**To:** design team
**From:** engineering manager
**Subject:** kick-off, passive drilling exoskeleton

We are to develop a wearable arm exoskeleton for drilling rivet holes in aircraft assembly. Workers now hold a drill at arm's length or overhead for much of a shift, and their shoulders suffer.

The buyer is an integrator who equips assembly stations. It will set up each suit for the workers in one customer's hall, and look after it there with hand tools. We expect to sell five a year. This is a middle-priced product: cost counts, but after safety.

The suit must:

- carry a powered drill on the right arm that feeds itself with 150 N along the bit, by 40 mm within 10 s, using standard 3.2 mm twist drills, 65 mm long;
- stay where it is aimed while it drills, at any angle;
- be passive: the wearer's muscles move the limbs, and no motor drives a body joint;
- carry most of the drill's weight while the wearer aims, anywhere in the arm's range: upper arm from hanging to 100° forward, elbow from straight to 100°, whole arm to 60° outward;
- keep its own weight off a wearer who stands upright at work, and weigh 12 kg at most;
- fit wearers of 1.65 to 1.75 m in their own safety shoes;
- run from its own 12 V battery, draw 110 W at most, and drill 60 holes on a charge;
- have a stop within reach of the free left hand that cuts every drive. After a stop or a loss of power, the wearer must be free to move at once.

It works indoors and dry, among aluminium chips and dust.

---

## What 150 N does to each joint

The thrust runs along the bit, 56 mm above the wrist axis and 50 mm inboard of the arm's middle plane. The upper arm is 300 to 322 mm long, the forearm 240 mm, and the wrist tilts ±30°.

| Joint | Lever | Needed | Lock holds |
|---|---|---|---|
| Shoulder | 322 + 240 sin 30° − 56 = 386 mm | 58 N m | 94 N m |
| Elbow | 240 sin 30° + 56 = 176 mm | 26 N m | 60 N m |
| Wrist | 56 mm | 8 N m | 60 N m |
| Swing, about the vertical | 50 mm | 7.4 N m | 24 N m |
| Each hip | 855 mm, shared by two | 64 N m | 94 N m |

The hip's case is a level bit at the top of the reach, with both feet down.

## Main choices

| Question | Chosen | Rejected, and why |
|---|---|---|
| Path to the floor | Two jointed legs | A belt alone: the suit's weight stays on the hips, and the thrust, up to 652 mm above it, makes 98 N m, which a 110 mm belt passes on with 890 N above and below |
| Links | Pairs of flat plates on spacers | Tubes: each joint needs a machined fork, and the lock finds no room inside |
| Holding a joint | Friction pack | A toothed wheel: 3° steps move the tip 43 mm at 0.82 m reach |
| Spine | Closed tube | An open channel of the same 1.6 mm wall: the thrust, 236 mm off centre, twists it with 35 N m and about 280 MPa. The tube sees 4 MPa |

## A brake thin enough for an 18 mm gap

One disc with two faces holds 2 × 0.2 × 1,000 N × 16.75 mm = 6.7 N m. So I stack 0.3 mm leaves, bronze on the fork's pin and steel on the link's post. Shoulder and hips get 28 rubbing faces, elbow and wrist 18. At a friction of 0.15 the large packs still hold 70 N m. A hip's 64 N m at 32 mm puts 1.0 kN on each end of the fork's pin, slightly above the static rating of a ball bearing that fits there. The pin never turns, so plain aluminium bushes hold it, at about 21 MPa. A lock that slips at 94 N m makes that 1.5 kN and 31 MPa.

A micro servo turns an eccentric, which pushes a springy lever. Eight balls between lever and ring climb their seats and squeeze the pack. The eccentric stops 5° short of dead centre, so the servo holds only 226 N × 1.25 mm × sin 5° = 0.025 N m, plus 0.057 from its return spring, against a rated 0.1. Without current the spring drives the lock open.

## Carrying the drill without motors

**Shoulder.** A cord runs over two idlers, down through the swing pin and round a third idler to a gas spring inside the top beam. At best 270 N on a 52 mm lever gives 14 N m. A straight, level arm weighs about 17 N m by estimated masses.

**Elbow.** A rod from the forearm moves a slider on the upper arm, and a cord links that to a tension spring. A running idler halves the spring's 147 N; on an 81 mm lever that gives 5.9 N m at 96°, against about 7.1 of weight.

## The swing pin

With the bit pointing straight up, the thrust stands 386 + 166 = 552 mm ahead of the pin and makes 83 N m. A solid 8 mm pin would see 1,650 MPa. A hardened 15 mm pin with a 9 mm bore for the cord sees 290 MPa. Its bearings stand 50 mm apart and take 1.7 kN each, of a static 2.25; the arm's weight adds about 0.4. That margin is too thin for estimated masses, so larger bearings are to be worked out with the nose's weight.

Two friction washers on a thin sector lock the swing: 2 × 0.3 × 1,000 N × 40 mm = 24 N m.

## Feed and spindle

A Tr8 × 2 screw needs about 0.16 N m for 150 N at a friction of 0.2. The stepper gives 0.55 N m at 1.7 A, so about 0.39 at the 1.2 A used. The screw locks itself. The carriage runs on a profile rail, and dowels keep the spindle in line with it. An 80 W motor drives an ER11 chuck, and the controller holds it to 6 A.

## Legs that fit and fold

The knee rests on a stop 5° past straight, so a standing leg carries the frame without a lock. A splay hinge lies below each hip, and a ball joint at each ankle. The hinge's bushes stand 27 mm apart, and a slipping hip lock puts up to 3.5 kN on each, about 58 MPa. Not every plastic bush can take that; these are rated for 80. Rows of holes let thigh, shank and back out by 45 mm each in 15 mm steps, and the upper arm by 22 mm in two. The integrator resets them with hex keys.

## Making five a year

No mould or die pays at this volume, so shapes come from sheet, bar, tube and powder.

| Pieces | Material | Process, and what it asks |
|---|---|---|
| Link, bracket and hip plates | 6061-T6, 3.04 mm | Laser-cut; bearing seats and peg holes reamed |
| Lock wheels, knee hubs | 7075-T6 | Turned in one with their axles |
| Leaves | Phosphor bronze, 301 | Laser-cut, reamed between boards |
| Ramp levers, ramp rings | 16MnCr5, O1 | Cut, hardened, ground |
| Swing pin | 42CrMo4 | Turned, hardened, ground |
| Carriage, housing, blocks | 6061-T6 | Milled; pocket corners fit the cutter |
| Spine, beam, waist bar | 6061-T6 tube | Sawn or bent, drilled, welded |
| Cuffs, gears, grip, box | PA12 | Printed from powder |
| Belt and straps | Fabric | Cut and sewn |

Bearings, servos, rails, gas spring, lead screw, stepper, chuck and battery are bought.

## Wiring past moving joints

The arm's loom climbs the back and forms a loose loop beside the shoulder's axis. The spindle's heavy pair leaves at the right hip, where three spare turns pay out as the arm rises. Only sockets with the same pin-out share a series and a pin count. The stop button faces forward at the left hip and cuts all eight drives.

## Assembly and service

1. Build each lock pack on its hub, with a shim chosen to its measured height.
2. Build the inner links round the hubs, then close the forks round them.
3. Weld spine to waist bar and beam to uprights; screw the two together; fit spring and swing block.
4. Hang the legs, fit the harness, then build the arm with its head and dowel it on.
5. Thread the cords, the shoulder's with the arm up, where its spring is home. Fit the box.

A screw in each lever takes up the pack's wear, and a nut resets the swing lock; hex keys and a spanner do for both. Two pins park the sprung arm while it is put on or the bit is changed.

## Check against the brief

| Target | Verdict |
|---|---|
| 150 N held at any angle | Not shown. At a friction of 0.15 a hip lock holds 70 N m when new, but 63 after 0.03 mm of wear, against 64 needed, so the nose described here must relieve it. The ankles are free, so the wearer must brace against the push, and could fall. The head needs a nose that grips a drill plate on the panel, takes the thrust there and lets go without current; its grip and weight are to be worked out |
| Stays where aimed | Missed by estimate: no steps, but play in the shoulder's leaves alone gives about 1 mm at the tip, and the frame's flex about 5 mm. That nose must hold the tip sideways too |
| 40 mm in 10 s | Met: 50 mm stroke, 40 mm in 8 s. The collet takes the 3.2 mm drills and leaves 47 of their 65 mm free |
| No driven body joint | Met: servos only switch locks |
| Drill's weight carried | Missed near a straight elbow, where the rod loses its lever. Overhead, the spring pushes the head back. The elbow's spring must pull on a bar that a parallelogram keeps upright, so that its help follows the forearm's slope; both springs are to be worked out anew |
| Range | Missed in one corner and at 60° outward: the joints reach 120°, 120° and 70°, but the arm must point 10° outward to drop past the hip; will that do for the buyer? The swing axis lies 166 mm behind the shoulder, so comfort in wide swings is to be tested. At 60° the arm's joint moves 2 × 166 × sin 30° = 166 mm off the wearer's, so this is missed too: the bracket needs a second upright hinge above the wearer's shoulder, with its own lock and rollers for the cord. The first must stay behind, clear of the neck, to swing the hanging arm past the hip |
| Weight off the wearer | Met upright, with both knees on their stops, though the wearer keeps the balance; with bent knees the wearer takes it |
| 12 kg | To be weighed: 9.5 kg as first estimated, about 10.9 by summing the pieces. The nose, the second hinge and the other changes must fit in the 1.1 kg left |
| 1.65 to 1.75 m | To be tested on wearers: by body proportions, legs, back and upper arm suit 1.62 to 1.79 m, but the forearm stays at 240 mm. The heel treads are 99 mm wide; the wearers' own safety shoes must be tried on them, with the straps |
| 110 W | Met as drawn: 8 A for the spindle and 2.1 A for the rest would make 121 W, so the spindle is held to 6 A. The pack's three cells give 12.6 V when full, and 8.1 A × 12.6 V = 102 W leaves 8 W for the nose and the added or stronger servos. At 6 A the spindle gives 0.12 N m; drilling aluminium asks about 0.09, to be measured |
| 60 holes | To be tested: 60 × 16 s × 102 W = 27 Wh of 60 |
| Stop, then free at once | The stop is met: it lies at the left hip and cuts all eight drives. Freedom is to be tested: the return springs beat gear drag by little, so they must be stronger, with servos to match. An arm stopped near straight will sag until both its springs are changed |
| Chips and dust | To be tested: the flanged bearings have shields, but locks and rails are open, and aluminium dust can reach the circuit board through the box's vents. Locks and rails need covers, and the vents filters, before that test |
| Middle price | Not costed: parts, machining and assembly hours must be priced for five a year before release, and the buyer asked what a suit may cost |

The nose, the new arm springs, the second swing hinge, the larger swing bearings, the dust covers and filters, and the locks' stronger return springs and servos are not in the model below. Its release waits for them, for the costing, and for the buyer's answers on the hanging arm and the price.

design.py (build123d, millimetres) builds the pieces and their assembly, and ends with product, the parts list, where each made piece names the folder of its shop programs. Part 1 of 5:

FILE: design.py
"""Passive drilling exoskeleton: back frame, two legs, a spring-balanced right arm with servo-switched joint locks, and a self-feeding drill head.

A link's X runs along it, Y lies in the plane of its plates, and Z points to the wearer's right.
"""

from collections import defaultdict
from functools import cache
from itertools import cycle
from math import acos, atan2, cos, degrees, dist, pi, radians, sin, tan

from build123d import *


# ---- Axes: lengths, the pose as drawn, and ranges from the straight limb
SHOULDER = (62, -243, 1354)
SWING_BACK, UPPER_ARM, FOREARM = 166, 300, 240
LEG_Y, SPLAY_AT = 205, 86
THIGH, SHANK, ANKLE_HIGH = 400, 410, 82
# Drawn at its smallest, for a wearer of 1.62 m. Rows of holes let thigh, shank and back out by 45 each and the upper arm by 22, for one of 1.79 m.
FIT_STEPS, ARM_STEPS = (0, 15, 30, 45), (0, 11, 22)
POSE = {"swing": -15, "shoulder": 8.5, "elbow": 96, "wrist": -21.5, "hip": 13, "splay": 0, "knee": 16}
RANGE = {"swing": (-20, 70), "shoulder": (-30, 120), "elbow": (0, 120), "wrist": (-30, 30), "hip": (-15, 90), "splay": (-10, 30), "knee": (-5, 120)}
THRUST = 150
SWUNG_CLEAR = 25  # from the pose as drawn: the arm points 10 degrees outward as it drops past the hip
HIP_HIGH = ANKLE_HIGH + THIGH * cos(radians(POSE["hip"])) + SHANK * cos(radians(POSE["knee"] - POSE["hip"]))


def turned(x, y, angle, about=(0, 0)):
    """The point (x, y) turned by an angle and laid off from another point."""
    c, s = cos(radians(angle)), sin(radians(angle))
    return about[0] + x * c - y * s, about[1] + x * s + y * c


BOTH, CENTRE = (-1, 1), [(0, 0)]
WAYS = {"+X": (1, 0, 0), "-X": (-1, 0, 0), "+Y": (0, 1, 0), "-Y": (0, -1, 0), "+Z": (0, 0, 1), "-Z": (0, 0, -1)}

PITCH = {2: 0.4, 3: 0.5, 4: 0.7, 5: 0.8, 6: 1, 8: 1.25}
CLEAR = {2: 2.4, 3: 3.4, 4: 4.3, 5: 5.3, 6: 6.6, 8: 8.4}
SINK_D, PILOT_D, ACCESS_D, LEAD_IN, PRESS, PIN_PRESS, SLIP, WASHER_T = 6.8, 2.3, 6, 0.4, 0.03, 0.015, 0.04, 0.8
# Painted plates are tumbled; the shanks and the spine are too long for that, and have their cut edges broken by 0.25 on the mill.
PLATE, SHIM, THICK_PLATE, GLUE_LINE = 3.04, 0.46, 6.35, 0.1
INNER_GAP, OUTER_GAP = 18, 25
INNER_FACE, OUTER_FACE = INNER_GAP / 2 + PLATE, OUTER_GAP / 2 + PLATE
LINK_R, SPACER_D, SLIM_SPACER_D = 21.5, 8, 6
PEG_D, PEG_L = 5.5, 2  # a spacer's ends stand in reamed holes and keep the two plates in line
STOP_OFF = LINK_R + SPACER_D / 2  # a spacer this far off a link's centre line meets its edge

# ---- Joints. Flanged bearings: bore, outside, width, flange, flange thickness, inner ring
F698, F625 = (8, 19, 6, 22, 1.5, 11.4), (5, 16, 5, 18, 1, 8.2)
AXLE_D, AXLE_END, SHOULDER_D = 8, 2, 10.5
CLIP_GROOVE, CLIP_SLOT, CLIP_T = 7.6, 0.9, 0.8  # DIN 471, 8 x 0.8
FLANGE_RING_T = 1.5  # under the flange of an axle's bearing, which then clears the inner plate
CLIP_AT = OUTER_FACE + FLANGE_RING_T + F698[4]
RING_AT, SMALL_RING_AT = (OUTER_FACE + bearing[4] - bearing[2] for bearing in (F698, F625))  # inner faces of the bearings
B6801, B6902 = (12, 21, 5, 14.9), (15, 28, 7, 19.2)  # without a flange: bore, outside, width, inner ring
LARGE_SEAT, SMALL_SEAT = (round(bearing[1] - 0.01, 2) for bearing in (F698, F625))  # M7 seats of the outer rings
SEAT_LEAD = 0.3
HUB_D, HUB_BOLT_R, HUB_BOLTS = 25, 9.5, 3

# ---- Joint lock, in its own frame: the axle at the origin, X toward the servo, Y toward the anchor pin
# A brake that holds at any angle. Bronze leaves hang on the fork's anchor pin, steel leaves between them on the link's post.
# The servo's eccentric turns a lever, whose balls climb their seats and squeeze the pack with 1000 N.
# Shoulder and hips hold 28 dry faces x 0.2 x 1000 N x 16.75 mm = 94 N m, or 70 at a friction of 0.15; elbow and wrist, with 18 faces, 60 N m against 26 at most.
# The lever is the lock's spring: 226 N at the roller bend it by 1.4 mm at 520 MPa, and with the pack's own give the clamp falls by a tenth for 0.03 mm of wear.
# Shut, the eccentric stands 5 degrees short of dead centre: the servo holds 0.025 N m from it and 0.057 from the return spring, and closes with 0.22.
# Without current the return spring drives servo and cam open, with 0.03 N m left at the servo's own stop against 0.02 of gear drag.
TAB_AT, ANCHOR_ANGLE, CAM_AT, SERVO_AT = 32, 34, (56.5, 18), (90.5, 18)
ANCHOR_AT = turned(TAB_AT, 0, ANCHOR_ANGLE)
LEAF_D, LEAF_T, LEAVES, TAB_WALL = 42, 0.3, (12, 17), 3  # leaves on either side of the ramp, of strip within 0.01
PACK_SHIM, PACK_BORE = 0.38, 25.3  # each pack is run in and measured, and its shim chosen from 0 to 0.76
LIGHT_LOCKS, LEFT_OUT = ("elbow", "wrist"), 10
ANCHOR_D, ANCHOR_BORE, LEAF_POST_D, LEAF_PEG_L, TAB_PLAY = 10, 4, 8, 2.8, 0.02
LEVER_T, RAMP_GAP, RAMP_RING_T, DRUM_D, DRUM_W = 4.6, 1.2, 2.5, 38, 1.9  # the shoulder's cord lies on the drum
PACK_FROM, LEVER_FACE = -LEVER_T / 2 - LEAVES[0] * LEAF_T - PACK_SHIM, RAMP_RING_T - LEVER_T / 2
RAMP_RING_AT = LEVER_FACE + RAMP_GAP
RAMP_BALL, RAMP_BALLS, SEAT_DRILL, RAMP_SLOPE, RAMP_TURN = 3, 8, 4.5, 31, 2.6  # the seats are drill points; the lever's turn when shut
RAMP_R = (HUB_D + LEAF_D) / 4
SEAT_DEEP = RAMP_BALL / 2 / cos(radians(RAMP_SLOPE)) + RAMP_R * radians(RAMP_TURN / 2) * tan(radians(RAMP_SLOPE)) - RAMP_GAP / 2
GEAR_MODULE, GEAR_TEETH, GEAR_WIDE, GEAR_BACKLASH, GEAR_AT = 1, 34, 3.5, 0.2, 3
CAM_D, CAM_THROW, CAM_PUSH, CAM_SHUT, CAM_BORE, LOCK_TRAVEL = 11.9, 1.25, 108, 103, 6, 165  # the way the roller pushes, and where the eccentric stops
CAM_OFF = turned(CAM_THROW, 0, CAM_SHUT)
ROLLER_AT = turned(CAM_THROW, 0, CAM_SHUT, CAM_AT)
HOOK_R, HOOK_W, LEVER_L, LEVER_ROOT, LEVER_SLANT, LEVER_STEP = 15, 3, 45, 5.2, 10, 21.5  # a tapered bar that hooks round the roller
BOSS_L, BOSS_W, ADJUSTER_L = 5, 7, 10  # the screw in the hook's end faces the fork's open edge, and takes up 0.5 mm of wear
THUMB_L, THUMB_W, THUMB_AT, THUMB_SHUT = 24.5, 5, 7, 115  # the hand release: it stands out past the plates' edge while the lock is shut
SERVO_L, SERVO_W, SERVO_UP, SERVO_DOWN, SERVO_OFF = 22.8, 12.2, 6.8, 15.9, 5.3
SERVO_EARS, SERVO_EAR_T, SERVO_PITCH, SERVO_TOP, SPLINE_D, SPLINE_H = 32.3, 2.5, 27.8, 10.8, 4.8, 3
HORN_D, HORN_W, HORN_L, HORN_T, PRINT_PLAY = 7, 4, 11, 2, 0.25
SERVO_GEAR_AT = OUTER_FACE + SERVO_EAR_T - GEAR_AT - GEAR_WIDE
RETURN_WIRE, RETURN_R, RETURN_PITCH, RETURN_LEG, RETURN_WOUND = 0.8, 5, 0.9, 12, 345  # 0.165 N mm a degree, 1200 MPa when shut
ARBOR_D, ARBOR_BORE, ARBOR_L, RETURN_PIN, RETURN_PIN_AT = 8.3, 5, 14.5, (3, 8), 11.5  # one leg bears on the gear's peg, the other on a pin in the inboard plate
RETURN_PIN_SEAT = RETURN_PIN[0] - 0.02
RETURN_LEAD = degrees(acos((RETURN_R + (RETURN_WIRE + RETURN_PIN[0]) / 2) / RETURN_PIN_AT))  # from a pin to where its leg leaves the coil
RETURN_COILED = 14.25 * 360 - 2 * RETURN_LEAD
# Each lock on the link that carries it: where its axle lies, which way it points, and its hand
LOCKS = {"shoulder": ((0, 0), 146, 1), "elbow": ((UPPER_ARM, 0), 180, 1), "wrist": ((0, 0), 0, -1), "hip": ((0, 0), 90, 1)}
LINK_ANGLE = {"shoulder": POSE["shoulder"] - 90, "elbow": POSE["elbow"], "wrist": -POSE["wrist"], "hip": POSE["hip"] - 90}

# ---- Stow pins. One goes through the shoulder's fork and a notch in its link, one through the elbow's: they park the sprung arm in the pose as drawn.
# They stay in until the cuffs are strapped on, and go back before those are opened or the bit is changed; at work they stick in the left hip's fork.
STOW_R, STOW_HOLE, STOW_LUG_R, STOW_LUG_W, STOW_ANGLE = 24.5, 5.2, 26.5, 17, {"shoulder": 30, "elbow": 150}  # 14 N m of spring put 570 N on a pin
STOW_AT = {name: turned(STOW_R, 0, angle, LOCKS[name][0]) for name, angle in STOW_ANGLE.items()}
STOW_KEEPERS, KEEPER_MOUTH = [(15, 46), (15, 62)], 6.2
STOW_D, STOW_GRIP, STOW_TIP, STOW_EYE, STOW_RING, STOW_WIRE = 5, 32, 6, 7.3, 22, 1.5

# ---- Rope idlers
ROPE_D, ROPE_R, IDLER_D, IDLER_W, BUSH_D = 1.5, 8, 18, 6, 8  # braided UHMWPE cord of 2.3 kN, which asks for sheaves of 8 diameters
POST_D, POST_BASE, POST_BORE, JOURNAL_D, JOURNAL_L = 12, 9.25, 4.2, 6, 6.5
POST_L = POST_BASE + JOURNAL_L
ROPE_PLANE = OUTER_FACE + POST_BASE + JOURNAL_L / 2

# ---- Shoulder bracket and swing
BRACKET = [(24, -22, 20), (-33, -22, 20), (-121, 38, 40), (-166, 38, 3), (-163, 123, 7), (-149, 123, 7), (-120, 84, 40), (-28, 77, 25), (10, 106, 20), (40, 106, 8)]
BRACKET_WINDOWS = [[(-25, 47, 2), (9, 41, 3), (11, 74, 2)], [(-62, 58, 1.5), (-44, 45, 2), (-29, 58, 1.5)]]
BRACKET_SLOT = ((-70, 72), (-34, 68), 4)
PEAK_IDLERS = [(31, 98), (-156, 115)]
SHOULDER_REAR_STOP = (29, -38)  # on the upper arm, when that is fully back
SHOULDER_STOPS = [turned(*SHOULDER_REAR_STOP, RANGE["shoulder"][0] - 90), turned(18, STOP_OFF, RANGE["shoulder"][1] - 90)]
BRACKET_SPACERS = [*SHOULDER_STOPS, (-30, 36), (-19, 72), (-65, 58), (-63, 47.5)]
SMALL_SCREWS = {"shoulder": [(-1, 23)], "hip": [(-32.5, 58)]}  # M2, in the outboard plates
KNUCKLE_TAIL, KNUCKLE_NOSE, KNUCKLE_H, KNUCKLE_AT = 15, 58, 26, 37
KNUCKLE_SCREWS, KNUCKLE_DOWELS, KNUCKLE_DOWEL = [(22, 20), (44, 20)], [(13, 12), (52, 12)], (5, 30)  # the dowels take the arm's moment
SWING_SPAN, SWING_FLOAT = 50, 0.3
SWING_SEAT, SWING_DEEP = B6902[1] + 0.02, SWING_FLOAT + SWING_SPAN + B6902[2]
SWING_STEP_D, SWING_BORE, SWING_RELIEF, SWING_ROPE_HOLE = 17, 9, 24, 6
TOWER_W, BEAM_DROP, IDLER_ROOM, PIN_SEAT = 34, 78, 20, 5
BLOCK_Y, TOWER_SCREWS = ROPE_R + IDLER_ROOM / 2 + 1, [(13.5 * x, 13.5 * y) for x in BOTH for y in BOTH]
SPIGOT_L, SPIGOT_BORE, SPIGOT_BORE_L, SPIGOT_SCREWS = 40, 8, 45, [7, 20, 33]  # from the beam's end; the middle one carries the cable clip

# ---- Swing lock, on a ledge of the tower: X inboard from the swing axis, Y up from the tower's top
# A sixth servo and eccentric press a lever, 5 to 1, on the disc springs of a bolt that clamps two washers on the knuckle's thin sector.
# It holds 2 x 0.3 x 1000 N x 40 mm = 24 N m against 7.4, and is free when open. The sector bends after the washers' wear; its slot's ends are the stops.
BRAKE_R, LINING_D, LINING_T, BRAKE_BORE, BRAKE_SLOT, LARGE_WASHER_T = 40, 18, 1.5, 6.1, 6.4, 1.6
DISC, DISC_FITTED, NESTED = (6.2, 12.5, 0.7), 0.83, 2  # DIN 2093 A 12.5, 1 high when free: two nested pairs back to back
DISC_PAIR = DISC_FITTED + (NESTED - 1) * DISC[2]
SECTOR_T, SECTOR_SCREWS = 1.21, [(31, 0), (43, 0)]
SECTOR_UP = PLATE + LINING_T
KNUCKLE_UP = SECTOR_UP + SECTOR_T
LEDGE_H, LEDGE_SCREWS, BRAKE_SPACER = 14, [(27, -7), (53, -7)], (121, -27)
BRAKE_PIVOT, BRAKE_PIN, BRAKE_LEVER_L, BRAKE_LEVER_T = (28, -30), (4, 30), 60, 7.94
BRAKE_ROLLER = BRAKE_PIVOT[0] + BRAKE_LEVER_L, BRAKE_PIVOT[1] + (BRAKE_LEVER_T + B6801[1]) / 2
LOCKS["swing"] = turned(-ROLLER_AT[0], ROLLER_AT[1], CAM_PUSH - 90, BRAKE_ROLLER), CAM_PUSH - 90, -1
BRAKE_PLATE = [(20, -0.5, 2), (20, -37, 5), (33, -37, 5), (39, -30, 5), (106, -28, 10), (128, -36, 7), (136, -13, 6), (124, 23, 5), (106, 17, 5), (98, -0.5, 8)]
BRAKE_WINDOW = [(34, -15, 3), (38, -23, 3), (73, -22, 4), (73, -8, 4), (63, -8, 3), (59, -15, 3)]
SWING_X, SWING_Y = turned(-SWING_BACK, 0, -POSE["swing"], SHOULDER)
BLOCK_TOP = SHOULDER[2] + KNUCKLE_AT - KNUCKLE_UP

# ---- Top beam with the shoulder's gas spring inside
# The spring pulls with 260 to 325 N, and carries 8 N m as drawn, 14 from 60 to 90 degrees and 9 at 120.
# With the arm up at its stop the rod is home, so the cord is spliced on and taken off without load.
BEAM_W, BEAM_WALL, BEAM_L, CAP_T, CAP_SPIGOT = 31.75, 1.6, 380, 3, 10
BLOCK_W = BEAM_W - 2 * (BEAM_WALL + GLUE_LINE)
GAS_D, GAS_L, GAS_STUD, GAS_ROD_D, GAS_STROKE, GAS_EYE, GAS_EYE_AT = 19, 180, 10, 6, 120, (8.1, 14, 10), 20
BEAM_SCREWS = [*SPIGOT_SCREWS, BEAM_L - CAP_SPIGOT / 2]
ROPE_PER_DEGREE = 0.75  # the shoulder pays out 0.35 to 0.9 mm a degree, taken as even
GAS_OUT = ROPE_PER_DEGREE * (RANGE["shoulder"][1] - POSE["shoulder"])  # the rod as drawn

# ---- Upper arm
SHOULDER_LINK = [(0, LINK_R), (0, -LINK_R), (6, -20, 0), (14, -16.5, 8), (33, -16.5, 3), (33, -41, 1), (37.5, -41, 1.5), (42, -30, 2), (77, -30, 4), (88, -16, 6), (100, 10, 6),
                 (100, 19, 5), (40, LINK_R, 20)]
SHOULDER_LINK_SPACERS = [(49, 15), (39, 13), (34, -11)]  # the first takes the shoulder cord's eye
LAP_SCREWS = [(46, -14.5), (57, -14.5), (60, 12.5), (71, 12.5)]
TOP_IDLER, HEEL_IDLER, DEAD_END = (50, -25), (320, -47), (320, -70)
LAP_SPACERS = sorted({(x + step, y) for x, y in (*LAP_SCREWS, TOP_IDLER) for step in ARM_STEPS})
SPRING_POST, SPRING_SLANT = (43, -45.5), -4
UPPER_ARM_TOP = [(195, -37, 30), (180, -31, 30), (58, -31, 6), (49, -52.5, 5), (36, -52.5, 5), (37.5, 0, 4), (58, 19, 6)]
UPPER_ARM_TIES = [(146, 12.5), (179, 12.5), (199, 12.5), (221, 6), (251, 12.5), (284, -30)]
ELBOW_STOPS = [turned(19, -STOP_OFF, RANGE["elbow"][0], (UPPER_ARM, 0)), turned(28, STOP_OFF, RANGE["elbow"][1], (UPPER_ARM, 0))]
SHACKLE_EYE, SHACKLE_R, SHACKLE_PITCH, SHACKLE_TURNS, SHACKLE_JOURNAL = 8, 6, 3.9, 3, 4  # a shackle is screwed into each end's coils in place of a loop
# The coils between the shackles give 3.2 N/mm over 70 N wound in: 147 N and 5.9 N m as drawn, against 7.1 of weight; 291 N and 620 MPa with the elbow straight.
WORKING_COILS = 44
ELBOW_SPRING = {"wire": 3, "outer": 21, "active_coils": WORKING_COILS + 2 * SHACKLE_TURNS, "free_length": 158, "fitted_length": 182, "initial_tension": 70}
RUNNER_AT = ELBOW_SPRING["fitted_length"] + 2 * SHACKLE_EYE
RUNNER_PITCH, RUNNER_TONGUE, RUNNER_BACK, RUNNER_PLAY, RUNNER_TRAVEL = 16, 8, 4, 0.35, (-18, 46)
RAIL_W, RAIL_H, RAIL_PITCH, RAIL_SINK = 9, 6.5, 20, 3.5  # miniature profile rail, size 9
GUIDE_L, GUIDE_W, GUIDE_H, GUIDE_HOLES = 39.9, 20, 10, [(x, y) for x in (-8, 8) for y in (-7.5, 7.5)]
ARM_RAIL_L, ARM_RAIL_AT, SLIDER_X = 160, (121, -2), 93
ROD_TOP, ROD_FOOT = (89, 66), (80, -14)  # the rod's pins, on the upper arm and on the forearm
ROD_END_AT = turned(*ROD_FOOT, POSE["elbow"], (UPPER_ARM, 0))
ROD_L, ROD_W, ROD_KINK = dist(ROD_TOP, ROD_END_AT), 13, (81, 12)
ROD_SCREWS = [(x, ROD_KINK[1] * (ROD_L - x) / (ROD_L - ROD_KINK[0])) for x in (120, 134)]
ROD_POST_BASE, ROD_JOURNAL = 7.1, 3.4
ROPE_TAB = (15, TOP_IDLER[1] + ROPE_R - ARM_RAIL_AT[1])

# ---- Forearm
FOREARM_SPACERS = [(x, y) for x in (31, 41, 198, 210) for y in (-15, 15)] + [(143, 11), (155, 11)]

# ---- Cuffs: radius, wall, ends and centre on the link, screws, strap, the side that the shell covers, and the strap's spare length
CUFF_FOOT, CUFF_FOOT_W, CUFF_LEAN, STRAP_W, STRAP_T, STRAP_LAP = 4.5, 20, 20, 25, 1.5, 40
STRAP_STEP = STRAP_T + 0.1
CUFFS = {
    "Arm": {"r": 50, "wall": 2.4, "x": (82, 232), "y": -22, "screws": [(136, -22), (178, -22)], "strap": 157, "side": -1, "spare": 45},
    "Forearm": {"r": 38, "wall": 2.4, "x": (6, 195), "y": 9, "screws": [(58, 0), (108, 0), (132, 0)], "strap": 172, "side": -1, "spare": 0},
    "Thigh": {"r": 75, "wall": 3.6, "x": (178, 236), "y": 0, "screws": [(186, 0), (228, 0)], "strap": 207, "side": 1, "spare": 0},
    "Shank": {"r": 55, "wall": 3.2, "x": (136, 194), "y": 0, "screws": [(144, 0), (186, 0)], "strap": 165, "side": 1, "spare": 0},
}
# Cut away, along the limb and toward the link: the shells clear the wearer's side and the elbow's fork
CUFF_TRIMS = {"Arm": [[(172, -60), (190, 0, 12), (240, 26), (240, -60)]], "Forearm": [[(0, 18), (30, 26, 8), (30, 50), (0, 50)], [(0, -6), (46, -46), (0, -46)]]}
CUFF_SLOTS, CUFF_SLOT_W = {"Forearm": [((132, 12), (138, 12)), ((149, 4), (155, 4)), ((190, 10), (190, 20))]}, 4

# ---- Head
WRIST_STOPS = [turned(-16, STOP_OFF, -RANGE["wrist"][1]), turned(-16, -STOP_OFF, -RANGE["wrist"][0])]
HEAD_TIE = (15, -30)
GRIP_AT, GRIP_D, GRIP_L, GRIP_LEAD, GRIP_FLOOR, REST_T, REST_Y, REST_REACH = (114, -28), 26, 90, 14, 4, 6, -52, 104
TRIGGER_D, TRIGGER_SCREW_L = 12, 6.5
TRIGGER_SCREW = (0, -TRIGGER_D / 2 - TRIGGER_SCREW_L, 6 - GRIP_L)
STAGE_X, STAGE_L, STAGE_Y, STAGE_W, STAGE_H = 37, 160, 15, 40, 20
STAGE_Z, STAGE_TOP, STAGE_WALL_AT = OUTER_GAP / 2 - STAGE_W / 2, STAGE_Y + STAGE_H, 16.5
MOUNT_X, MOUNT_L, MOUNT_H, MOUNT_UP, MOUNT_SIDE = 62, 56, 11, [68, 97.5], [(79, 9), (111, 9)]
EAR_SCREWS = [(56, STAGE_Y + STAGE_H / 2), (78, STAGE_Y + STAGE_H / 2)]
FEED_RAIL_L, FEED_RAIL_X = 115, 137.5
SCREW_Y, SCREW_D, SCREW_L, SCREW_LEAD, FEED_HALF = 72, 8, 150, 2, 25  # Tr8 x 2
NUT_FLANGE, NUT_FLANGE_T, NUT_BARREL, NUT_SEAT = 22, 3.5, 10.2, 10.5
NUT_HOLES = [turned(8, 0, 45 + 90 * k) for k in range(4)]
STEPPER_W, STEPPER_L, STEPPER_PITCH, STEPPER_PILOT, STEPPER_SHAFT, STEPPER_CAPS = 42.3, 48, 31, 22, 24, (8, 9)  # NEMA 17
MOTOR_PLATE_TOP, FRONT_PLATE_TOP = 97, 83
THRUST_X, THRUST_L, THRUST_W, THRUST_TOP, THRUST_FOOT = 64, 12.7, 24, 83, 6
SHAFT_D, COUPLING_D, COUPLING_L, COUPLING_SCREWS, SET_SCREW_L = 5, 18, 20, (5, 15), 5
FEED_SHIM, FEED_SCREWS, SCREW_IN, SCREW_FLOAT = (5, 10, 0.5), (3, 17), 6, 0.8  # the bearing block alone holds the screw endwise
FEED_COUPLING_X, FRONT_X = THRUST_X - F625[4] - FEED_SHIM[2] - COUPLING_L, STAGE_X + STAGE_L
CARRIAGE_X, CARRIAGE_L, CARRIAGE_W, CARRIAGE_H, CARRIAGE_WALL, CARRIAGE_FLOOR = 139, 58, 36, 43, 6, 5
CARRIAGE_Y = STAGE_TOP + GUIDE_H
LID_HOLES = [(x, y) for x in (-22, 22) for y in (-14.5, 14.5)]
SENSOR_L, SENSOR_H, SENSOR_T, SENSOR_AT, SENSOR_HOLES = 32, 38, 10, (-2, 20), [(-11, 13), (11, -13)]
LENS_D, LENS_AT = 3, 7.5  # the beam passes the front plate by 4 mm
MAGNET_D, MAGNET_SEAT, MAGNET_T, MAGNET_AT = 5, 5.1, 3, (3, 14.5)
LIMIT_L, LIMIT_H, LIMIT_T, LIMIT_HOLE, LIMIT_AT = 8, 18, 4, 5, 14
LIMITS = [(CARRIAGE_X + MAGNET_AT[0] - FEED_HALF, 1), (CARRIAGE_X + MAGNET_AT[0] + FEED_HALF, -1)]
SPINDLE_X, SPINDLE_Y, SPINDLE_OFF = 136, 56, 42  # motor face, axis height, and distance inboard of the screw
HOUSING_L, HOUSING_H, HOUSING_HALF, HOUSING_FLANGE, HOUSING_FLANGE_H, HOUSING_BAY, HOUSING_SCREWS = 60, 24, 13, 6, 38, 30.5, [13.5, 22]
HOUSING_DOWELS, HOUSING_DOWEL, DOWEL_DEEP = [(4, 7), (27, -6)], (3, 10), 6.5  # they keep the bit in line with the feed
SPINDLE_COUPLING_D = 17  # it goes in through the bore for the motor's boss
GUARD_T, GUARD_FROM, GUARD_SCREW = 2, 10.5, 42
MOTOR_D, MOTOR_L, MOTOR_BOSS, MOTOR_PITCH, MOTOR_SHAFT = 42, 66, 17.5, 29, 19  # size 775
CHUCK_L, CHUCK_SHANK, COLLET_D, BIT_D, BIT_L, BIT_FLUTES, BIT_HELD = 33.5, 41.5, 8, 3.2, 65, 36, 18  # ER11
BAR_X, BAR_SKEW, BAR_W, BAR_L = 168, 15, 18, 102
BAR_SCREWS = [side * STAGE_WALL_AT / cos(radians(BAR_SKEW)) for side in BOTH]

# ---- Legs
HIP_PLATE = [(25, 123, 8), (-37, 126, 10), (-37, 12, 25), (-20, -28, 14), (20, -28, 16), (28, -2, 25), (25, 30, 40)]
HIP_LINK_HALF, HIP_LINK_L, HIP_LINK_SCREWS = 28, 62, [(53, -19), (53, 19)]
HIP_REAR_STOP, HIP_STOP_SEAT = (0, -28.5), 1.5  # on the link, whose edge has a seat for the spacer
HIP_STOPS = [turned(*HIP_REAR_STOP, RANGE["hip"][0] - 90), turned(17, HIP_LINK_HALF + SPACER_D / 2, RANGE["hip"][1] - 90)]
HIP_SCREWS = [(-28, 115), (17, 115), (17, 79)]
SPLAY_PIN_D, SPLAY_PIN_L, SPLAY_R, SPLAY_FLAT, SPLAY_GAP, FORK_L, FORK_THROAT, FORK_SCREWS = 6, 55, 10, 10.5, 38, 26, 12, [(19, -20), (19, 20)]
SPLAY_HALF = SPLAY_GAP / 2 - 1.4  # leaves 0.4 beside each bush's flange
SPLAY_TOP, SPLAY_STEP, SPLAY_TONGUE = HIP_LINK_SCREWS[0][0] - 9 - SPLAY_AT, HIP_LINK_L + 0.3 - SPLAY_AT, INNER_GAP - 0.25
SPLAY_WALL, SPLAY_HOLLOW_R, SPLAY_HOLLOWS = 1.5, 5, [(53, 30), (32, 35)]  # the block is hollowed from its top: width and depth
SPLAY_BUSH_L = 10  # with its flange
KNEE_STOP = (38, 22)  # on the shank: a straight leg rests on it past centre, and takes the frame's weight to the floor
KNEE_STOPS = [turned(*KNEE_STOP, -RANGE["knee"][0], (THIGH, 0)), turned(16, -STOP_OFF, -RANGE["knee"][1], (THIGH, 0))]
KNEE_SCREWS, LAP_HALF, LAP_END = [(THIGH - 90, 0), (THIGH - 45, 0)], 11, 8  # the knee's plates lap outside the thigh's
KNEE_FACE = OUTER_FACE + PLATE
KNEE_CLIP_AT = KNEE_FACE + F698[4]
THIGH_SPACERS, THIGH_SLOT = [(147, 13), (119, -19)], ((110, 0), (134, 0), 5)
IMU_AT, IMU, IMU_HOLES = 207, (30, 18, 7), [(-11, 0), (11, 0)]
ANKLE_GAP, ANKLE_BLOCK_L, ANKLE_BLOCK_W, ANKLE_TAPPED, SHANK_HALF, SHANK_SPACER = 30, 89, 14, 20, 14, (262, 0)
ANKLE_SCREWS = [(SHANK - ANKLE_GAP - LAP_END - FIT_STEPS[-1] - along, 0) for along in (30, 0)]
ANKLE_HOLES, ANKLE_HOLE_D = [(-x, 0) for x in (31, 42, 63, 73)], 8  # they lighten the block
BALL_D, BALL_W, ANKLE_SLEEVE_L, ANKLE_BORE = 15.88, 12, 9, 8.1  # M8 rod end
# The tread lies under the heel alone and ends in the shoe's arch, so that the foot rolls off freely; 750 N on a rung under its middle make 150 MPa.
FOOT_T, FOOT_BEND, FOOT_W, HEEL, ARCH, UPSTAND_HALF = PLATE, 4, 108, 64, 60, 30
SOLE_T, SOLE_L, SOLE_W, FOOT_STRAP_X = 3, 92, 95, 44

# ---- Back frame: its rear face, its foot and the cross members' heights
# The spine is a closed tube, kept square by the cross members bonded inside it: the thrust turns the beam by 0.3 degrees against the hips.
FRAME_X, FRAME_LOW = -162, 899
FRAME_TIE_AT, FRAME_TIE_D, FRAME_EYE_AT, FRAME_EYE_D = (23, 48), 7.94, (18, 20), 8
SPINE_W, SPINE_DEEP, SPINE_WALL, SPINE_L, WELD_GAP = 88.9, 31.75, 1.6, 408, 0.4
MEMBER_L, MEMBER_W = (side - 2 * (SPINE_WALL + GLUE_LINE) for side in (SPINE_W, SPINE_DEEP))
MEMBER_T, MEMBER_WINDOW, MEMBER_END_SCREWS, MEMBER_SCREWS = 9.5, (20, 38, 5), (-8, 8), (-25, 25)
MEMBERS = {"waist": 978, "belt": 1084, "pad": 1224, "top": 1299}
SPINE_SCREWS, UPRIGHT_SCREWS = ([(SPINE_DEEP / 2 + x, MEMBERS[level] - FRAME_LOW) for level in levels for x in MEMBER_END_SCREWS] for levels in (("waist", "belt"), ("pad", "top")))
WAIST_H, WAIST_R, WAIST_FRONT = 50.8, 42, 24
WAIST_T, WAIST_WALL, HEAD_WAY = 15.875, 1.6, 8.5  # a closed tube, since the hip locks twist it
WAIST_X, WAIST_HALF = FRAME_X + SPINE_DEEP, LEG_Y - OUTER_FACE
COVER_T, COVER_H, COVER_LIP, COVER_FROM, COVER_TO, COVER_RIDGE, COVER_SCREWS = 3.5, 66, 4.5, 114, -38, 15, [(123, -16), (123, 16)]

# ---- Harness
# The belt is 770 round inside as drawn, 700 with its ends butted and 950 with its tail let out; it leaves the arm in its cuff room at the wearer's side.
BELT_W, BELT_T = 110, 5
BELT_DEEP, BELT_HALF, BELT_FRONT_R, BELT_REAR_R, BUCKLE_AT = 215, 124, 60, 88, 8
PAD_W, PAD_H, PAD_T, PAD_DROP, PAD_OFF, CLAMP_L, CLAMP_W, CLOTH_HOLE = 200, 110, 5, 13, 12, 70, 20, 6
BRACE_W, BRACE_T, BRACE_R, BRACE_Y, BRACE_LOW, BRACE_RISE, BRACE_TILT, BRACE_SLANT = 40, 3, 66, 49, 1115, 228, 5, 22
WEBBING_W, BUCKLE_W, BUCKLE_T, BUCKLE_SEAM, BUCKLE_BAR, BAR_D, TAB_L, TAB_R = 25, 32, 10, 12, 37, 4, 36, 2.2
BELT_GAP, BRACE_TAIL_L, TAIL_SPARE, LADDER_BAR, LIP_D = 70, 80, 80, 7, 3  # belt and shoulder straps are drawn up in ladder locks
LADDER_LIP = turned(4, TAB_R + STRAP_T + LIP_D / 2, -30)  # from the bar to the lip that nips the webbing
BRACE_FROM = BRACE_TAIL_L + 2 * LADDER_BAR + 6
CUSHION_W, CUSHION_T = 30, 12  # above and below each clamp strip, so that no metal meets the spine

# ---- Control box: X to the wearer's right, Y up, Z rearward from its floor
BOX_W, BOX_H, BOX_D, BOX_R, BOX_WALL, BOX_HIGH = 130, 230, 83, 10, 2, 1033
LID_LIP = 2.5
BOX_BOSSES = [(x * (BOX_W / 2 - 7), y * (BOX_H / 2 - 7)) for x in BOTH for y in BOTH]
BOX_MOUNTS = [(x, MEMBERS[level] - BOX_HIGH) for x in MEMBER_SCREWS for level in ("waist", "belt")]
VENT_W, VENT_Y, VENTS = 6, -28, [(26, 86), (41.5, 107), (57, 86)]
INLET_AT, INLET_L = (-16, 70), 30  # a vent in the underside
SWITCH_AT, SWITCH_D, JACK_AT, JACK_D, LAMP_AT, LAMP_D = (86, 38), 15, (32, 57), 8, (-67, 7), 3
OUTLET_AT, OUTLET, OUTLET_OUT, OUTLET_IN = (96, 14), (14, 20), 6, 8
SWITCH_DEEP, JACK_DEEP, STOP_DEEP, TRIGGER_DEEP, TAG_L = 12, 13, 28, 18, 5
STOP_D, POD_D, POD_X, POD_FOOT = 16, 26, (6, 44), 3  # the stop button faces forward at the left hip, under the free hand
GROMMET_AT, GROMMET_D, GROMMET_RIM, GROMMET_BORE = (40, 16), 16, 21, 12  # one each side
BOARD_W, BOARD_H, BOARD_T, BOARD_AT, BOARD_UP = 96, 130, 1.6, (-4, 26), 9
BOARD_HOLES = [(x * (BOARD_W / 2 - 4.5), y * (BOARD_H / 2 - 4.5)) for x in BOTH for y in BOTH]
PLUGS = {  # centres of the sockets on the board
    **{name: (12 * k - 30, 57) for k, name in enumerate(["shoulder lock", "elbow lock", "wrist lock", "rear limit", "front limit", "trigger"])},
    **{name: (14 * k - 35, 47) for k, name in enumerate(["stepper", "distance", "left hip lock", "left thigh", "right hip lock", "right thigh"])},
    "swing lock": (38, 6), "stop": (-38, -18), "switch": (38, 18), "charger": (38, -6), "lamp": (38, -22), "battery": (-32, -53), "spindle": (34, -38),
}
# Only sockets with the same pin-out share a series and a pin count, so no lead fits where it would do harm.
SERIES_PITCH = {"ZH": 1.5, "PH": 2, "XH": 2.5, "Micro-Fit": 3, "VH": 3.96, "XT30U-M": 5, "XT30U-F": 5}
PLUG_SERIES = {
    **dict.fromkeys(PLUGS, "XH"), **dict.fromkeys(["rear limit", "front limit", "distance", "left thigh", "right thigh", "trigger"], "PH"),
    "switch": "VH", "charger": "Micro-Fit", "lamp": "ZH", "battery": "XT30U-M", "spindle": "XT30U-F",
}
PLUG_PITCH = {name: SERIES_PITCH[series] for name, series in PLUG_SERIES.items()}
CORE_D, LEAD_D = 1.1, 2.7  # a lead is three or four cores side by side
TIE_AT, TIE_SLANT, TIE_LOOP, TIE_D = (78, 102, 39), 62, (7.5, 23), 2  # a cable tie round the spindle's spare lead, ahead of the right hip
SPARE_TURNS = 3  # side by side, for the raised arm with back and upper arm let out
LOOM_TIES = [((-146, -110, 1268), (1, -4, 2), 6), ((-147, -96, 1054), (1, -2, -2), 10)]  # green ties on the leads up the back and round the waist: place, axis, radius
CABLE_CLIP_AT, CABLE_CLIP_R, CABLE_CLIP_T = 12, 6, 2
PACK, PACK_Y, PACK_POSTS = (70, 38, 56), -88, (-41, 41)


# ---------------------------------------------------------------- sketches and features that pieces share

def outline(corners):
    """A flat outline through corners (x, y) or (x, y, radius)."""
    with BuildSketch() as flat:
        Polygon(*[corner[:2] for corner in corners], align=None)
        for x, y, radius in (corner for corner in corners if len(corner) == 3 and corner[2]):
            fillet(flat.vertices().sort_by_distance((x, y, 0))[0], radius)
    return flat.sketch


def slot(start, end, width):
    """A round-ended slot between two centres."""
    with BuildSketch() as flat:
        with Locations(((start[0] + end[0]) / 2, (start[1] + end[1]) / 2)):
            SlotCenterToCenter(dist(start, end), width, rotation=degrees(atan2(end[1] - start[1], end[0] - start[0])))
    return flat.sketch


@cache
def toothed(module, teeth, backlash):
    """A spur gear's outline, 20 degree involute, with a tooth on +X."""
    pitch = module * teeth / 2
    base, root, tip = pitch * cos(radians(20)), pitch - 1.25 * module, pitch + module
    involute = lambda r: tan(acos(min(base / r, 1))) - acos(min(base / r, 1))
    half = lambda r: degrees((pi * module / 2 - backlash) / (2 * pitch) + involute(pitch) - involute(r))
    with BuildSketch() as flat:
        with BuildLine():
            for k in range(teeth):
                rising = [turned(r, 0, 360 * k / teeth - half(r)) for r in (root, pitch, tip)]
                falling = [turned(r, 0, 360 * k / teeth + half(r)) for r in (tip, pitch, root)]
                ThreePointArc(*rising)
                Line(rising[2], falling[0])
                ThreePointArc(*falling)
                Line(falling[2], turned(root, 0, 360 * (k + 1) / teeth - half(root)))
        make_face()
    return flat.sketch


def half_section(profile):
    """The half section of a turned piece, from its (radius, z) points."""
    with BuildSketch(Plane.XZ) as flat:
        Polygon((0, profile[0][1]), *profile, (0, profile[-1][1]), align=None)
    return flat.sketch


def stepped(start, *steps):
    """The profile of a shaft from its (diameter, end) steps, with a lead-in at every outer corner."""
    points, radii = [], [0, *[d / 2 for d, _ in steps], 0]
    for k, (d, end) in enumerate(steps):
        for z, way, beside in ((start, 1, radii[k]), (end, -1, radii[k + 2])):
            edge = min(LEAD_IN, (d / 2 - beside) / 2, (end - start) / 4)
            points += [(d / 2 - edge, z), (d / 2, z + way * edge)][::way] if edge > 0.1 else [(d / 2, z)]
        start = end
    return points


def facing(at, way):
    """A place on a face, with Z pointing out of it."""
    return Plane(origin=at, z_dir=way).location


def lock_point(name, x, y):
    """A point of a lock's frame on the plate that carries the lock."""
    axle, way, hand = LOCKS[name]
    return turned(x, hand * y, way, axle)


def lock_holes(name, servo):
    """The bearing seats of a lock; outboard, the servo's window and its M2 holes; inboard, a way to the screw of its gear, and the seat of the return spring's pin."""
    with BuildSketch() as flat:
        if name in LINK_ANGLE:
            with Locations(lock_point(name, 0, 0), lock_point(name, *ANCHOR_AT)):
                Circle(LARGE_SEAT / 2)
        if name in STOW_AT:
            with Locations(STOW_AT[name]):
                Circle(STOW_HOLE / 2)
        with Locations(lock_point(name, *CAM_AT)):
            Circle(SMALL_SEAT / 2)
        if servo:
            with Locations(Location(lock_point(name, SERVO_AT[0], SERVO_AT[1] - SERVO_OFF), LOCKS[name][1])):
                Rectangle(SERVO_W + 0.5, SERVO_L + 0.5)
                with GridLocations(0, SERVO_PITCH, 1, 2):
                    Circle(1)
            if name in SMALL_SCREWS:
                with Locations(*SMALL_SCREWS[name]):
                    Circle(1)
        else:
            with Locations(lock_point(name, *SERVO_AT)):
                Circle(ACCESS_D / 2)
            with Locations(lock_point(name, SERVO_AT[0] - RETURN_PIN_AT, SERVO_AT[1])):
                Circle(RETURN_PIN_SEAT / 2)
    return flat.sketch


def with_stow_lug(face, name):
    """A link's face with the notched lug that its stow pin passes through."""
    with BuildSketch() as lug:
        Circle(STOW_LUG_R)
        Rectangle(STOW_LUG_R + 1, STOW_LUG_W, align=(Align.MIN, Align.CENTER), mode=Mode.INTERSECT)
        fillet(lug.vertices().group_by(Axis.X)[-1], 2)
    angle = STOW_ANGLE[name] - LINK_ANGLE[name]
    with BuildSketch() as flat:
        add(face)
        add(lug.sketch, rotation=angle)
        add(slot(turned(STOW_R, 0, angle), turned(STOW_LUG_R + STOW_HOLE, 0, angle), STOW_HOLE), mode=Mode.SUBTRACT)
    return flat.sketch


def fit_holes(screws, x=0, y=0):
    """The row of holes that lets a link out: each screw's own, and one at each step along a direction."""
    return sorted({(at[0] + x * step, at[1] + y * step) for at in screws for step in FIT_STEPS})


def hub_bolts(x):
    return [turned(HUB_BOLT_R, 0, 360 * k / HUB_BOLTS, (x, 0)) for k in range(HUB_BOLTS)]


def leaf_post(x):
    """The post that turns a hub's leaves stands toward the middle of the link."""
    return x - TAB_AT if x else TAB_AT, 0


def rims(piece, *diameters):
    """The round edges of these diameters."""
    return [edge for edge in piece.edges().filter_by(GeomType.CIRCLE) if edge.is_closed and any(abs(2 * edge.radius - d) < 0.002 for d in diameters)]


def rail_holes(length):
    count = (length - 10) // RAIL_PITCH + 1
    return [RAIL_PITCH * (k - (count - 1) / 2) for k in range(count)]


def on_spring(along):
    """A point on the elbow spring's axis."""
    return turned(along, 0, SPRING_SLANT, SPRING_POST)


def band_section(course, thickness):
    """The edge view of a strip that starts along +X on z = 0: a number is a straight, (angle, inner radius) a bend, upward if positive."""
    at, heading, sides = (0, 0), 0, (0, thickness)
    with BuildSketch(Plane.XZ) as flat:
        with BuildLine():
            Line(at, (0, thickness))
            for leg in course:
                if isinstance(leg, tuple):
                    angle, reach = leg[0], leg[1] + thickness if leg[0] > 0 else -leg[1]
                    centre = turned(0, reach, heading, at)
                    for up in sides:
                        ThreePointArc(*[turned(0, up - reach, heading + part * angle, centre) for part in (0, 0.5, 1)])
                    at, heading = turned(0, -reach, heading + angle, centre), heading + angle
                elif leg:
                    for up in sides:
                        Line(turned(0, up, heading, at), turned(leg, up, heading, at))
                    at = turned(leg, 0, heading, at)
            Line(at, turned(0, thickness, heading, at))
        make_face()
    return flat.sketch


def band(course, thickness, width):
    with BuildPart() as strip:
        extrude(band_section(course, thickness), width / 2, both=True)
    return strip.part


def turned_piece(profile, bore=0):
    with BuildPart() as piece:
        revolve(half_section(profile), Axis.Z)
        if bore:
            Hole(bore / 2)
    return piece.part


ABOVE, BELOW = (Align.CENTER, Align.CENTER, Align.MIN), (Align.CENTER, Align.CENTER, Align.MAX)


# ---------------------------------------------------------------- joints and locks

SPACER, SHORT_SPACER, KNEE_SPACER = (stepped(-PEG_L, (PEG_D - SLIP, 0), (SPACER_D, gap), (PEG_D - SLIP, gap + PEG_L)) for gap in (OUTER_GAP, INNER_GAP, 2 * OUTER_FACE))
SLIM_SPACER = stepped(0, (SLIM_SPACER_D, INNER_GAP))
LEAF_POST = stepped(-LEAF_PEG_L, (PEG_D - TAB_PLAY / 2, 0), (LEAF_POST_D - TAB_PLAY, INNER_GAP), (PEG_D - TAB_PLAY / 2, INNER_GAP + LEAF_PEG_L))
ANCHOR_PIN = stepped(-RING_AT - F698[2], (AXLE_D, -RING_AT), (ANCHOR_D - TAB_PLAY, RING_AT), (AXLE_D, RING_AT + F698[2]))
CAM_SHAFT = stepped(-SMALL_RING_AT - F625[2], (F625[0], -SMALL_RING_AT), (7.5, -4.5), (11.5, -B6801[2] / 2), (CAM_BORE + 2 * PRESS, SMALL_RING_AT), (F625[0], SMALL_RING_AT + F625[2]))
ANCHOR_BUSH = stepped(F698[4] - F698[2], (LARGE_SEAT + PIN_PRESS, 0), (F698[3], F698[4]))
FLANGE_RING = [(F698[3] / 2, 0), (F698[3] / 2, FLANGE_RING_T)]
FLANGE_RING_BORE = F698[1] + 0.5


def hub_profile(clip_at, *flange):
    """Hub and axle in one piece; its shoulders pilot the inner plates and meet the bearings."""
    end, shoulder, pilot = clip_at + AXLE_END, clip_at - F698[2], SHOULDER_D - TAB_PLAY
    return stepped(-end, (AXLE_D, -shoulder), (pilot, -INNER_GAP / 2), *flange, (HUB_D - SLIP, INNER_GAP / 2), (pilot, shoulder), (AXLE_D, end))


KNEE_HUB = hub_profile(KNEE_CLIP_AT)
LOCK_WHEEL = hub_profile(CLIP_AT, (DRUM_D, DRUM_W - INNER_GAP / 2), (LEAF_D, PACK_FROM))


def make_spacer():
    return turned_piece(SPACER, 4)


def make_short_spacer():
    return turned_piece(SHORT_SPACER, 4)


def make_knee_spacer():
    return turned_piece(KNEE_SPACER, 4)


def make_slim_spacer():
    return turned_piece(SLIM_SPACER, 3)


def make_leaf_post():
    return turned_piece(LEAF_POST)


def make_anchor_pin():
    return turned_piece(ANCHOR_PIN, ANCHOR_BORE)


def make_anchor_bush():
    """Fills a bearing's seat: the anchor pin never turns, and loads each end with 1.0 kN at a hip's full thrust, or 1.5 kN if the lock slips."""
    return turned_piece(ANCHOR_BUSH, AXLE_D + TAB_PLAY / 2)


def make_cam_shaft():
    return turned_piece(CAM_SHAFT)


def make_flange_ring():
    return turned_piece(FLANGE_RING, FLANGE_RING_BORE)


def hub(profile, clip_at):
    with BuildPart() as piece:
        revolve(half_section(profile), Axis.Z)
        with BuildSketch(Plane.XZ):  # circlip grooves
            with Locations(*[(CLIP_GROOVE / 2, side * (clip_at + CLIP_SLOT / 2)) for side in BOTH]):
                Rectangle(1, CLIP_SLOT, align=(Align.MIN, Align.CENTER))
        revolve(axis=Axis.Z, mode=Mode.SUBTRACT)
        with Locations(*hub_bolts(0)):
            Hole(3 / 2)
    return piece.part


def make_knee_hub():
    return hub(KNEE_HUB, KNEE_CLIP_AT)


def make_lock_wheel():
    return hub(LOCK_WHEEL, CLIP_AT)

def leaf(pin_d):
    """A ring round the hub, with a tab on +X for its pin."""
    flank = degrees(acos((LEAF_D - pin_d - 2 * TAB_WALL) / 2 / TAB_AT))
    root, tip = turned(LEAF_D / 2, 0, flank), turned(pin_d / 2 + TAB_WALL, 0, flank, (TAB_AT, 0))
    with BuildPart() as ring:
        with BuildSketch():
            with BuildLine():
                ThreePointArc(root, (-LEAF_D / 2, 0), (root[0], -root[1]))
                Line((root[0], -root[1]), (tip[0], -tip[1]))
                ThreePointArc((tip[0], -tip[1]), (TAB_AT + pin_d / 2 + TAB_WALL, 0), tip)
                Line(tip, root)
            make_face()
        extrude(amount=LEAF_T)
        Hole(HUB_D / 2)
        with Locations((TAB_AT, 0)):
            Hole(pin_d / 2)
    return ring.part


def make_fixed_leaf():
    return leaf(ANCHOR_D)


def make_moving_leaf():
    return leaf(LEAF_POST_D)


def make_pack_shim():
    return make_ring(PACK_BORE, LEAF_D, PACK_SHIM)


def make_pack_spacer():
    return make_ring(PACK_BORE, LEAF_D, LEFT_OUT * LEAF_T)


def ball_circle(start):
    return [turned(RAMP_R, 0, start + 360 * k / RAMP_BALLS) for k in range(RAMP_BALLS)]


BALL_SEAT = [(0.01, -SEAT_DEEP), (SEAT_DRILL / 2, SEAT_DRILL / 2 * tan(radians(RAMP_SLOPE)) - SEAT_DEEP), (SEAT_DRILL / 2, 0)]
RING_SEATS, LEVER_SEATS = ball_circle(0), ball_circle(ANCHOR_ANGLE + RAMP_TURN)


def make_ramp_ring():
    with BuildPart() as ring:
        with BuildSketch() as face:
            Circle(LEAF_D / 2)
            add(slot((0, 0), (TAB_AT, 0), ANCHOR_D + 2 * TAB_WALL))
            fillet(face.vertices().sort_by_distance((LEAF_D / 2, 0, 0))[:2], 1)
        extrude(amount=RAMP_RING_T)
        Hole(HUB_D / 2)
        with Locations((TAB_AT, 0)):
            Hole(ANCHOR_D / 2)
        with Locations(*[(x, y, RAMP_RING_T) for x, y in RING_SEATS]):
            add(turned_piece(BALL_SEAT), mode=Mode.SUBTRACT)
    return ring.part


def lever_face():
    root = [turned(x, y - HOOK_R, LEVER_SLANT, ROLLER_AT) for x, y in ((0, HOOK_W / 2), (-LEVER_L, LEVER_ROOT / 2), (-LEVER_L, -LEVER_ROOT / 2), (0, -HOOK_W / 2))]
    with BuildLine() as bow:
        CenterArc(ROLLER_AT, HOOK_R, LEVER_SLANT - 90, CAM_PUSH + 90 - LEVER_SLANT)
    with BuildSketch() as face:
        Circle(LEAF_D / 2)
        add(outline(root))
        fillet(face.vertices().sort_by_distance((0, 0, 0))[:2], 5)
        trace(bow.line, HOOK_W)
        with Locations(Location(turned(HOOK_R - HOOK_W / 2, 0, CAM_PUSH, ROLLER_AT), CAM_PUSH)):
            RectangleRounded(BOSS_L, BOSS_W, 1, align=(Align.MIN, Align.CENTER))
        Circle(HUB_D / 2, mode=Mode.SUBTRACT)
    return face.sketch


def make_ramp_lever():
    """A thin ring with the balls' seats, and a springy tail. Drawn unbent; with the lock shut its screw is set 3.5 turns past touching"""
    with BuildPart() as lever:
        extrude(lever_face(), LEVER_T / 2, both=True)
        with Locations((0, 0, LEVER_FACE)):
            Box(2 * LEVER_STEP, 2 * LEVER_STEP, LEVER_T, align=ABOVE, mode=Mode.SUBTRACT)
        with Locations(*[(x, y, LEVER_FACE) for x, y in LEVER_SEATS]):
            add(turned_piece(BALL_SEAT), mode=Mode.SUBTRACT)
        with Locations(from_roller(HOOK_R)):
            Hole(3 / 2, BOSS_L)
    return lever.part


def from_roller(distance):
    """A place on the adjusting screw's axis, with Z pointing away from the roller."""
    return facing((*turned(distance, 0, CAM_PUSH, ROLLER_AT), 0), (*turned(1, 0, CAM_PUSH), 0))


def cam_gear(hand):
    """A gear with the eccentric on one face and the thumb lever on the other."""
    with BuildPart() as gear:
        with BuildSketch(Plane.XY.offset(GEAR_AT)):
            add(toothed(GEAR_MODULE, GEAR_TEETH, GEAR_BACKLASH))
        extrude(amount=GEAR_WIDE)
        with Locations((*CAM_OFF, GEAR_AT)):
            Cylinder(CAM_D / 2, GEAR_AT + B6801[2] / 2, align=BELOW)
        with Locations((0, 0, GEAR_AT)):
            Cylinder(F625[5] / 2, SMALL_RING_AT - PRINT_PLAY - GEAR_AT, align=ABOVE)  # shuts it in between the shaft's collar and the bearing
            Cylinder(GEAR_MODULE * (GEAR_TEETH / 2 - 2), THUMB_AT - GEAR_AT, align=ABOVE)
        with BuildSketch(Plane.XY.offset(THUMB_AT)):
            add(slot((0, 0), turned(THUMB_L, 0, THUMB_SHUT), THUMB_W))
        extrude(amount=GEAR_WIDE)
        Hole(CAM_BORE / 2)
        if hand < 0:
            mirror(about=Plane.XY, mode=Mode.REPLACE)
    return gear.part


def make_cam_gear():
    return cam_gear(1)


def make_mirrored_cam_gear():
    return cam_gear(-1)


def servo_horn(play):
    with BuildSketch() as horn:
        Circle(HORN_D / 2 + play)
        add(slot((0, 0), (-HORN_L, 0), HORN_W + 2 * play))
    return horn.sketch


def make_servo_gear():
    """Its hub is the return spring's arbor."""
    with BuildPart() as gear:
        extrude(toothed(GEAR_MODULE, GEAR_TEETH, GEAR_BACKLASH), GEAR_WIDE)
        Cylinder(ARBOR_D / 2, GEAR_WIDE + ARBOR_L, align=ABOVE)
        with Locations((RETURN_PIN_AT, 0, GEAR_WIDE)):
            Cylinder(RETURN_PIN[0] / 2, 2.5, align=ABOVE)
        extrude(servo_horn(PRINT_PLAY), SERVO_TOP + SPLINE_H - SERVO_GEAR_AT, mode=Mode.SUBTRACT)  # the horn keys it
        with Locations((0, 0, GEAR_WIDE + ARBOR_L)):
            CounterBoreHole(CLEAR[2] / 2, ARBOR_BORE / 2, ARBOR_L - 1)
    return gear.part


RETURN_H = RETURN_PITCH * RETURN_COILED / 360
RETURN_LEGS = [(RETURN_LEAD, -1, 0), (RETURN_LEAD + RETURN_COILED, 1, RETURN_H)]  # where each leaves the coil, which way round, and how high


def return_spring(hand):
    with BuildPart() as spring:
        with Locations((0, 0, RETURN_H / 2)):
            Cylinder(RETURN_R + RETURN_WIRE / 2 + 0.02, RETURN_H + RETURN_PITCH)
        Hole(RETURN_R - RETURN_WIRE / 2 - 0.02)
        with Locations(*[facing((*turned(RETURN_R, 0, angle), z), (*turned(0, way, angle), 0)) for angle, way, z in RETURN_LEGS]):
            Cylinder(RETURN_WIRE / 2, RETURN_LEG, align=ABOVE)
        if hand < 0:
            mirror(about=Plane.XZ, mode=Mode.REPLACE)
    return spring.part


def make_right_return_spring():
    return return_spring(1)


def make_left_return_spring():
    return return_spring(-1)


# ---------------------------------------------------------------- balancers

IDLER_POST = stepped(0, (POST_D, POST_BASE), (JOURNAL_D - 0.04, POST_L))
ROD_POST = stepped(0, (POST_D, ROD_POST_BASE), (JOURNAL_D - 0.06, ROD_POST_BASE + ROD_JOURNAL))
SPRING_POST_L = ROPE_PLANE - OUTER_FACE + SHACKLE_JOURNAL / 2
SHACKLE_POST = stepped(0, (POST_D, SPRING_POST_L - SHACKLE_JOURNAL), (JOURNAL_D - 0.06, SPRING_POST_L))
ROD_BUSH = stepped(0, (9, 1), (JOURNAL_D - 0.06, 1 + ROD_JOURNAL))
IDLER_SLEEVE = stepped(0, (POST_D, OUTER_GAP - POST_L))
IDLER, IDLER_GROOVE = stepped(0, (IDLER_D, IDLER_W)), 3


def make_idler_post():
    return turned_piece(IDLER_POST, POST_BORE)


def make_rod_post():
    return turned_piece(ROD_POST, POST_BORE)


def make_spring_post():
    return turned_piece(SHACKLE_POST, POST_BORE)


def make_rod_bush():
    return turned_piece(ROD_BUSH, POST_BORE)


def make_idler_sleeve():
    return turned_piece(IDLER_SLEEVE, POST_BORE)


def make_idler():
    with BuildPart() as idler:
        revolve(half_section(IDLER), Axis.Z)
        with BuildSketch(Plane.XZ):
            with Locations((ROPE_R + (IDLER_GROOVE - ROPE_D) / 2, IDLER_W / 2)):
                Circle(IDLER_GROOVE / 2)
                Rectangle(IDLER_GROOVE, IDLER_GROOVE, align=(Align.MIN, Align.CENTER))
        revolve(axis=Axis.Z, mode=Mode.SUBTRACT)
        Hole(BUSH_D / 2)
    return idler.part


def coil(spring):
    with BuildPart() as tube:
        Cylinder(spring["outer"] / 2, spring["fitted_length"], align=ABOVE)
        Hole(spring["outer"] / 2 - spring["wire"])
    return tube.part


def make_elbow_spring():
    return coil(ELBOW_SPRING)


def make_spring_shackle():
    """A closed eye on a tongue whose scalloped edges are the thread for the spring's end coils."""
    wire, start = ELBOW_SPRING["wire"], SHACKLE_EYE + ELBOW_SPRING["wire"] / 2
    coil_r, end = (ELBOW_SPRING["outer"] - wire) / 2, start + SHACKLE_TURNS * SHACKLE_PITCH
    half = coil_r - 0.4
    with BuildPart() as shackle:
        with BuildSketch():
            Circle(SHACKLE_R)
            add(outline([(0, -SHACKLE_R), (SHACKLE_R, -half), (end, -half), (end, half), (SHACKLE_R, half), (0, SHACKLE_R)]))
            with Locations(*[(start + k * SHACKLE_PITCH / 2, (-1) ** k * coil_r) for k in range(2 * SHACKLE_TURNS)]):
                Circle(wire / 2, mode=Mode.SUBTRACT)
        extrude(amount=PLATE / 2, both=True)
        Hole(JOURNAL_D / 2 + 0.1)
    return shackle.part


def make_beam_cap():
    with BuildPart() as cap:
        with BuildSketch():
            RectangleRounded(BEAM_W, BEAM_W, 1)
        extrude(amount=CAP_T)
        with BuildSketch():
            RectangleRounded(BLOCK_W, BLOCK_W, 3)
        extrude(amount=-CAP_SPIGOT)
        Hole(8 / 2)
        with Locations(facing((0, 0, -CAP_SPIGOT / 2), (1, 0, 0))):
            Hole(4 / 2)
    return cap.part


def make_runner():
    """Slides in the upper arm's slot and carries the posts of the spring's shackle and of the running idler."""
    with BuildPart() as runner:
        extrude(slot((0, 0), (RUNNER_PITCH, 0), RUNNER_TONGUE), PLATE + RUNNER_PLAY)
        extrude(slot((0, 0), (RUNNER_PITCH, 0), POST_D + 1), -RUNNER_BACK)
        with Locations((0, 0), (RUNNER_PITCH, 0)):
            Hole(4 / 2)
    return runner.part


def make_outrigger():
    tip = (ROD_TOP[0] - SLIDER_X, ROD_TOP[1] - ARM_RAIL_AT[1])
    with BuildPart() as plate:
        with BuildSketch():
            add(outline([(-13, -12.5, 3), (9, -12.5, 2), (10, -20, 3), (20, -20, 4), (20, 12.5), (-13, 12.5, 3)]))
            add(slot((17, 8.5), tip, ROD_W))
        extrude(amount=PLATE)
        with Locations(*GUIDE_HOLES):
            Hole(CLEAR[3] / 2)
        with Locations(tip, ROPE_TAB):
            Hole(CLEAR[4] / 2)
    return plate.part


def make_upper_rod():
    with BuildPart() as rod:
        with BuildSketch():
            add(slot((0, 0), ROD_KINK, ROD_W))
            add(slot(ROD_KINK, ROD_SCREWS[1], ROD_W))
        extrude(amount=PLATE)
        Hole(JOURNAL_D / 2)
        with Locations(*ROD_SCREWS):
            Hole(CLEAR[3] / 2)
    return rod.part


def make_lower_rod():
    with BuildPart() as rod:
        extrude(slot(ROD_SCREWS[0], (ROD_L, 0), ROD_W), PLATE)
        with Locations((ROD_L, 0)):
            Hole(JOURNAL_D / 2)
        with Locations(*ROD_SCREWS):
            Hole(3 / 2)
    return rod.part


# ---------------------------------------------------------------- arm

def on_bracket(knuckle_spots):
    return [(x - SWING_BACK, z + KNUCKLE_AT) for x, z in knuckle_spots]
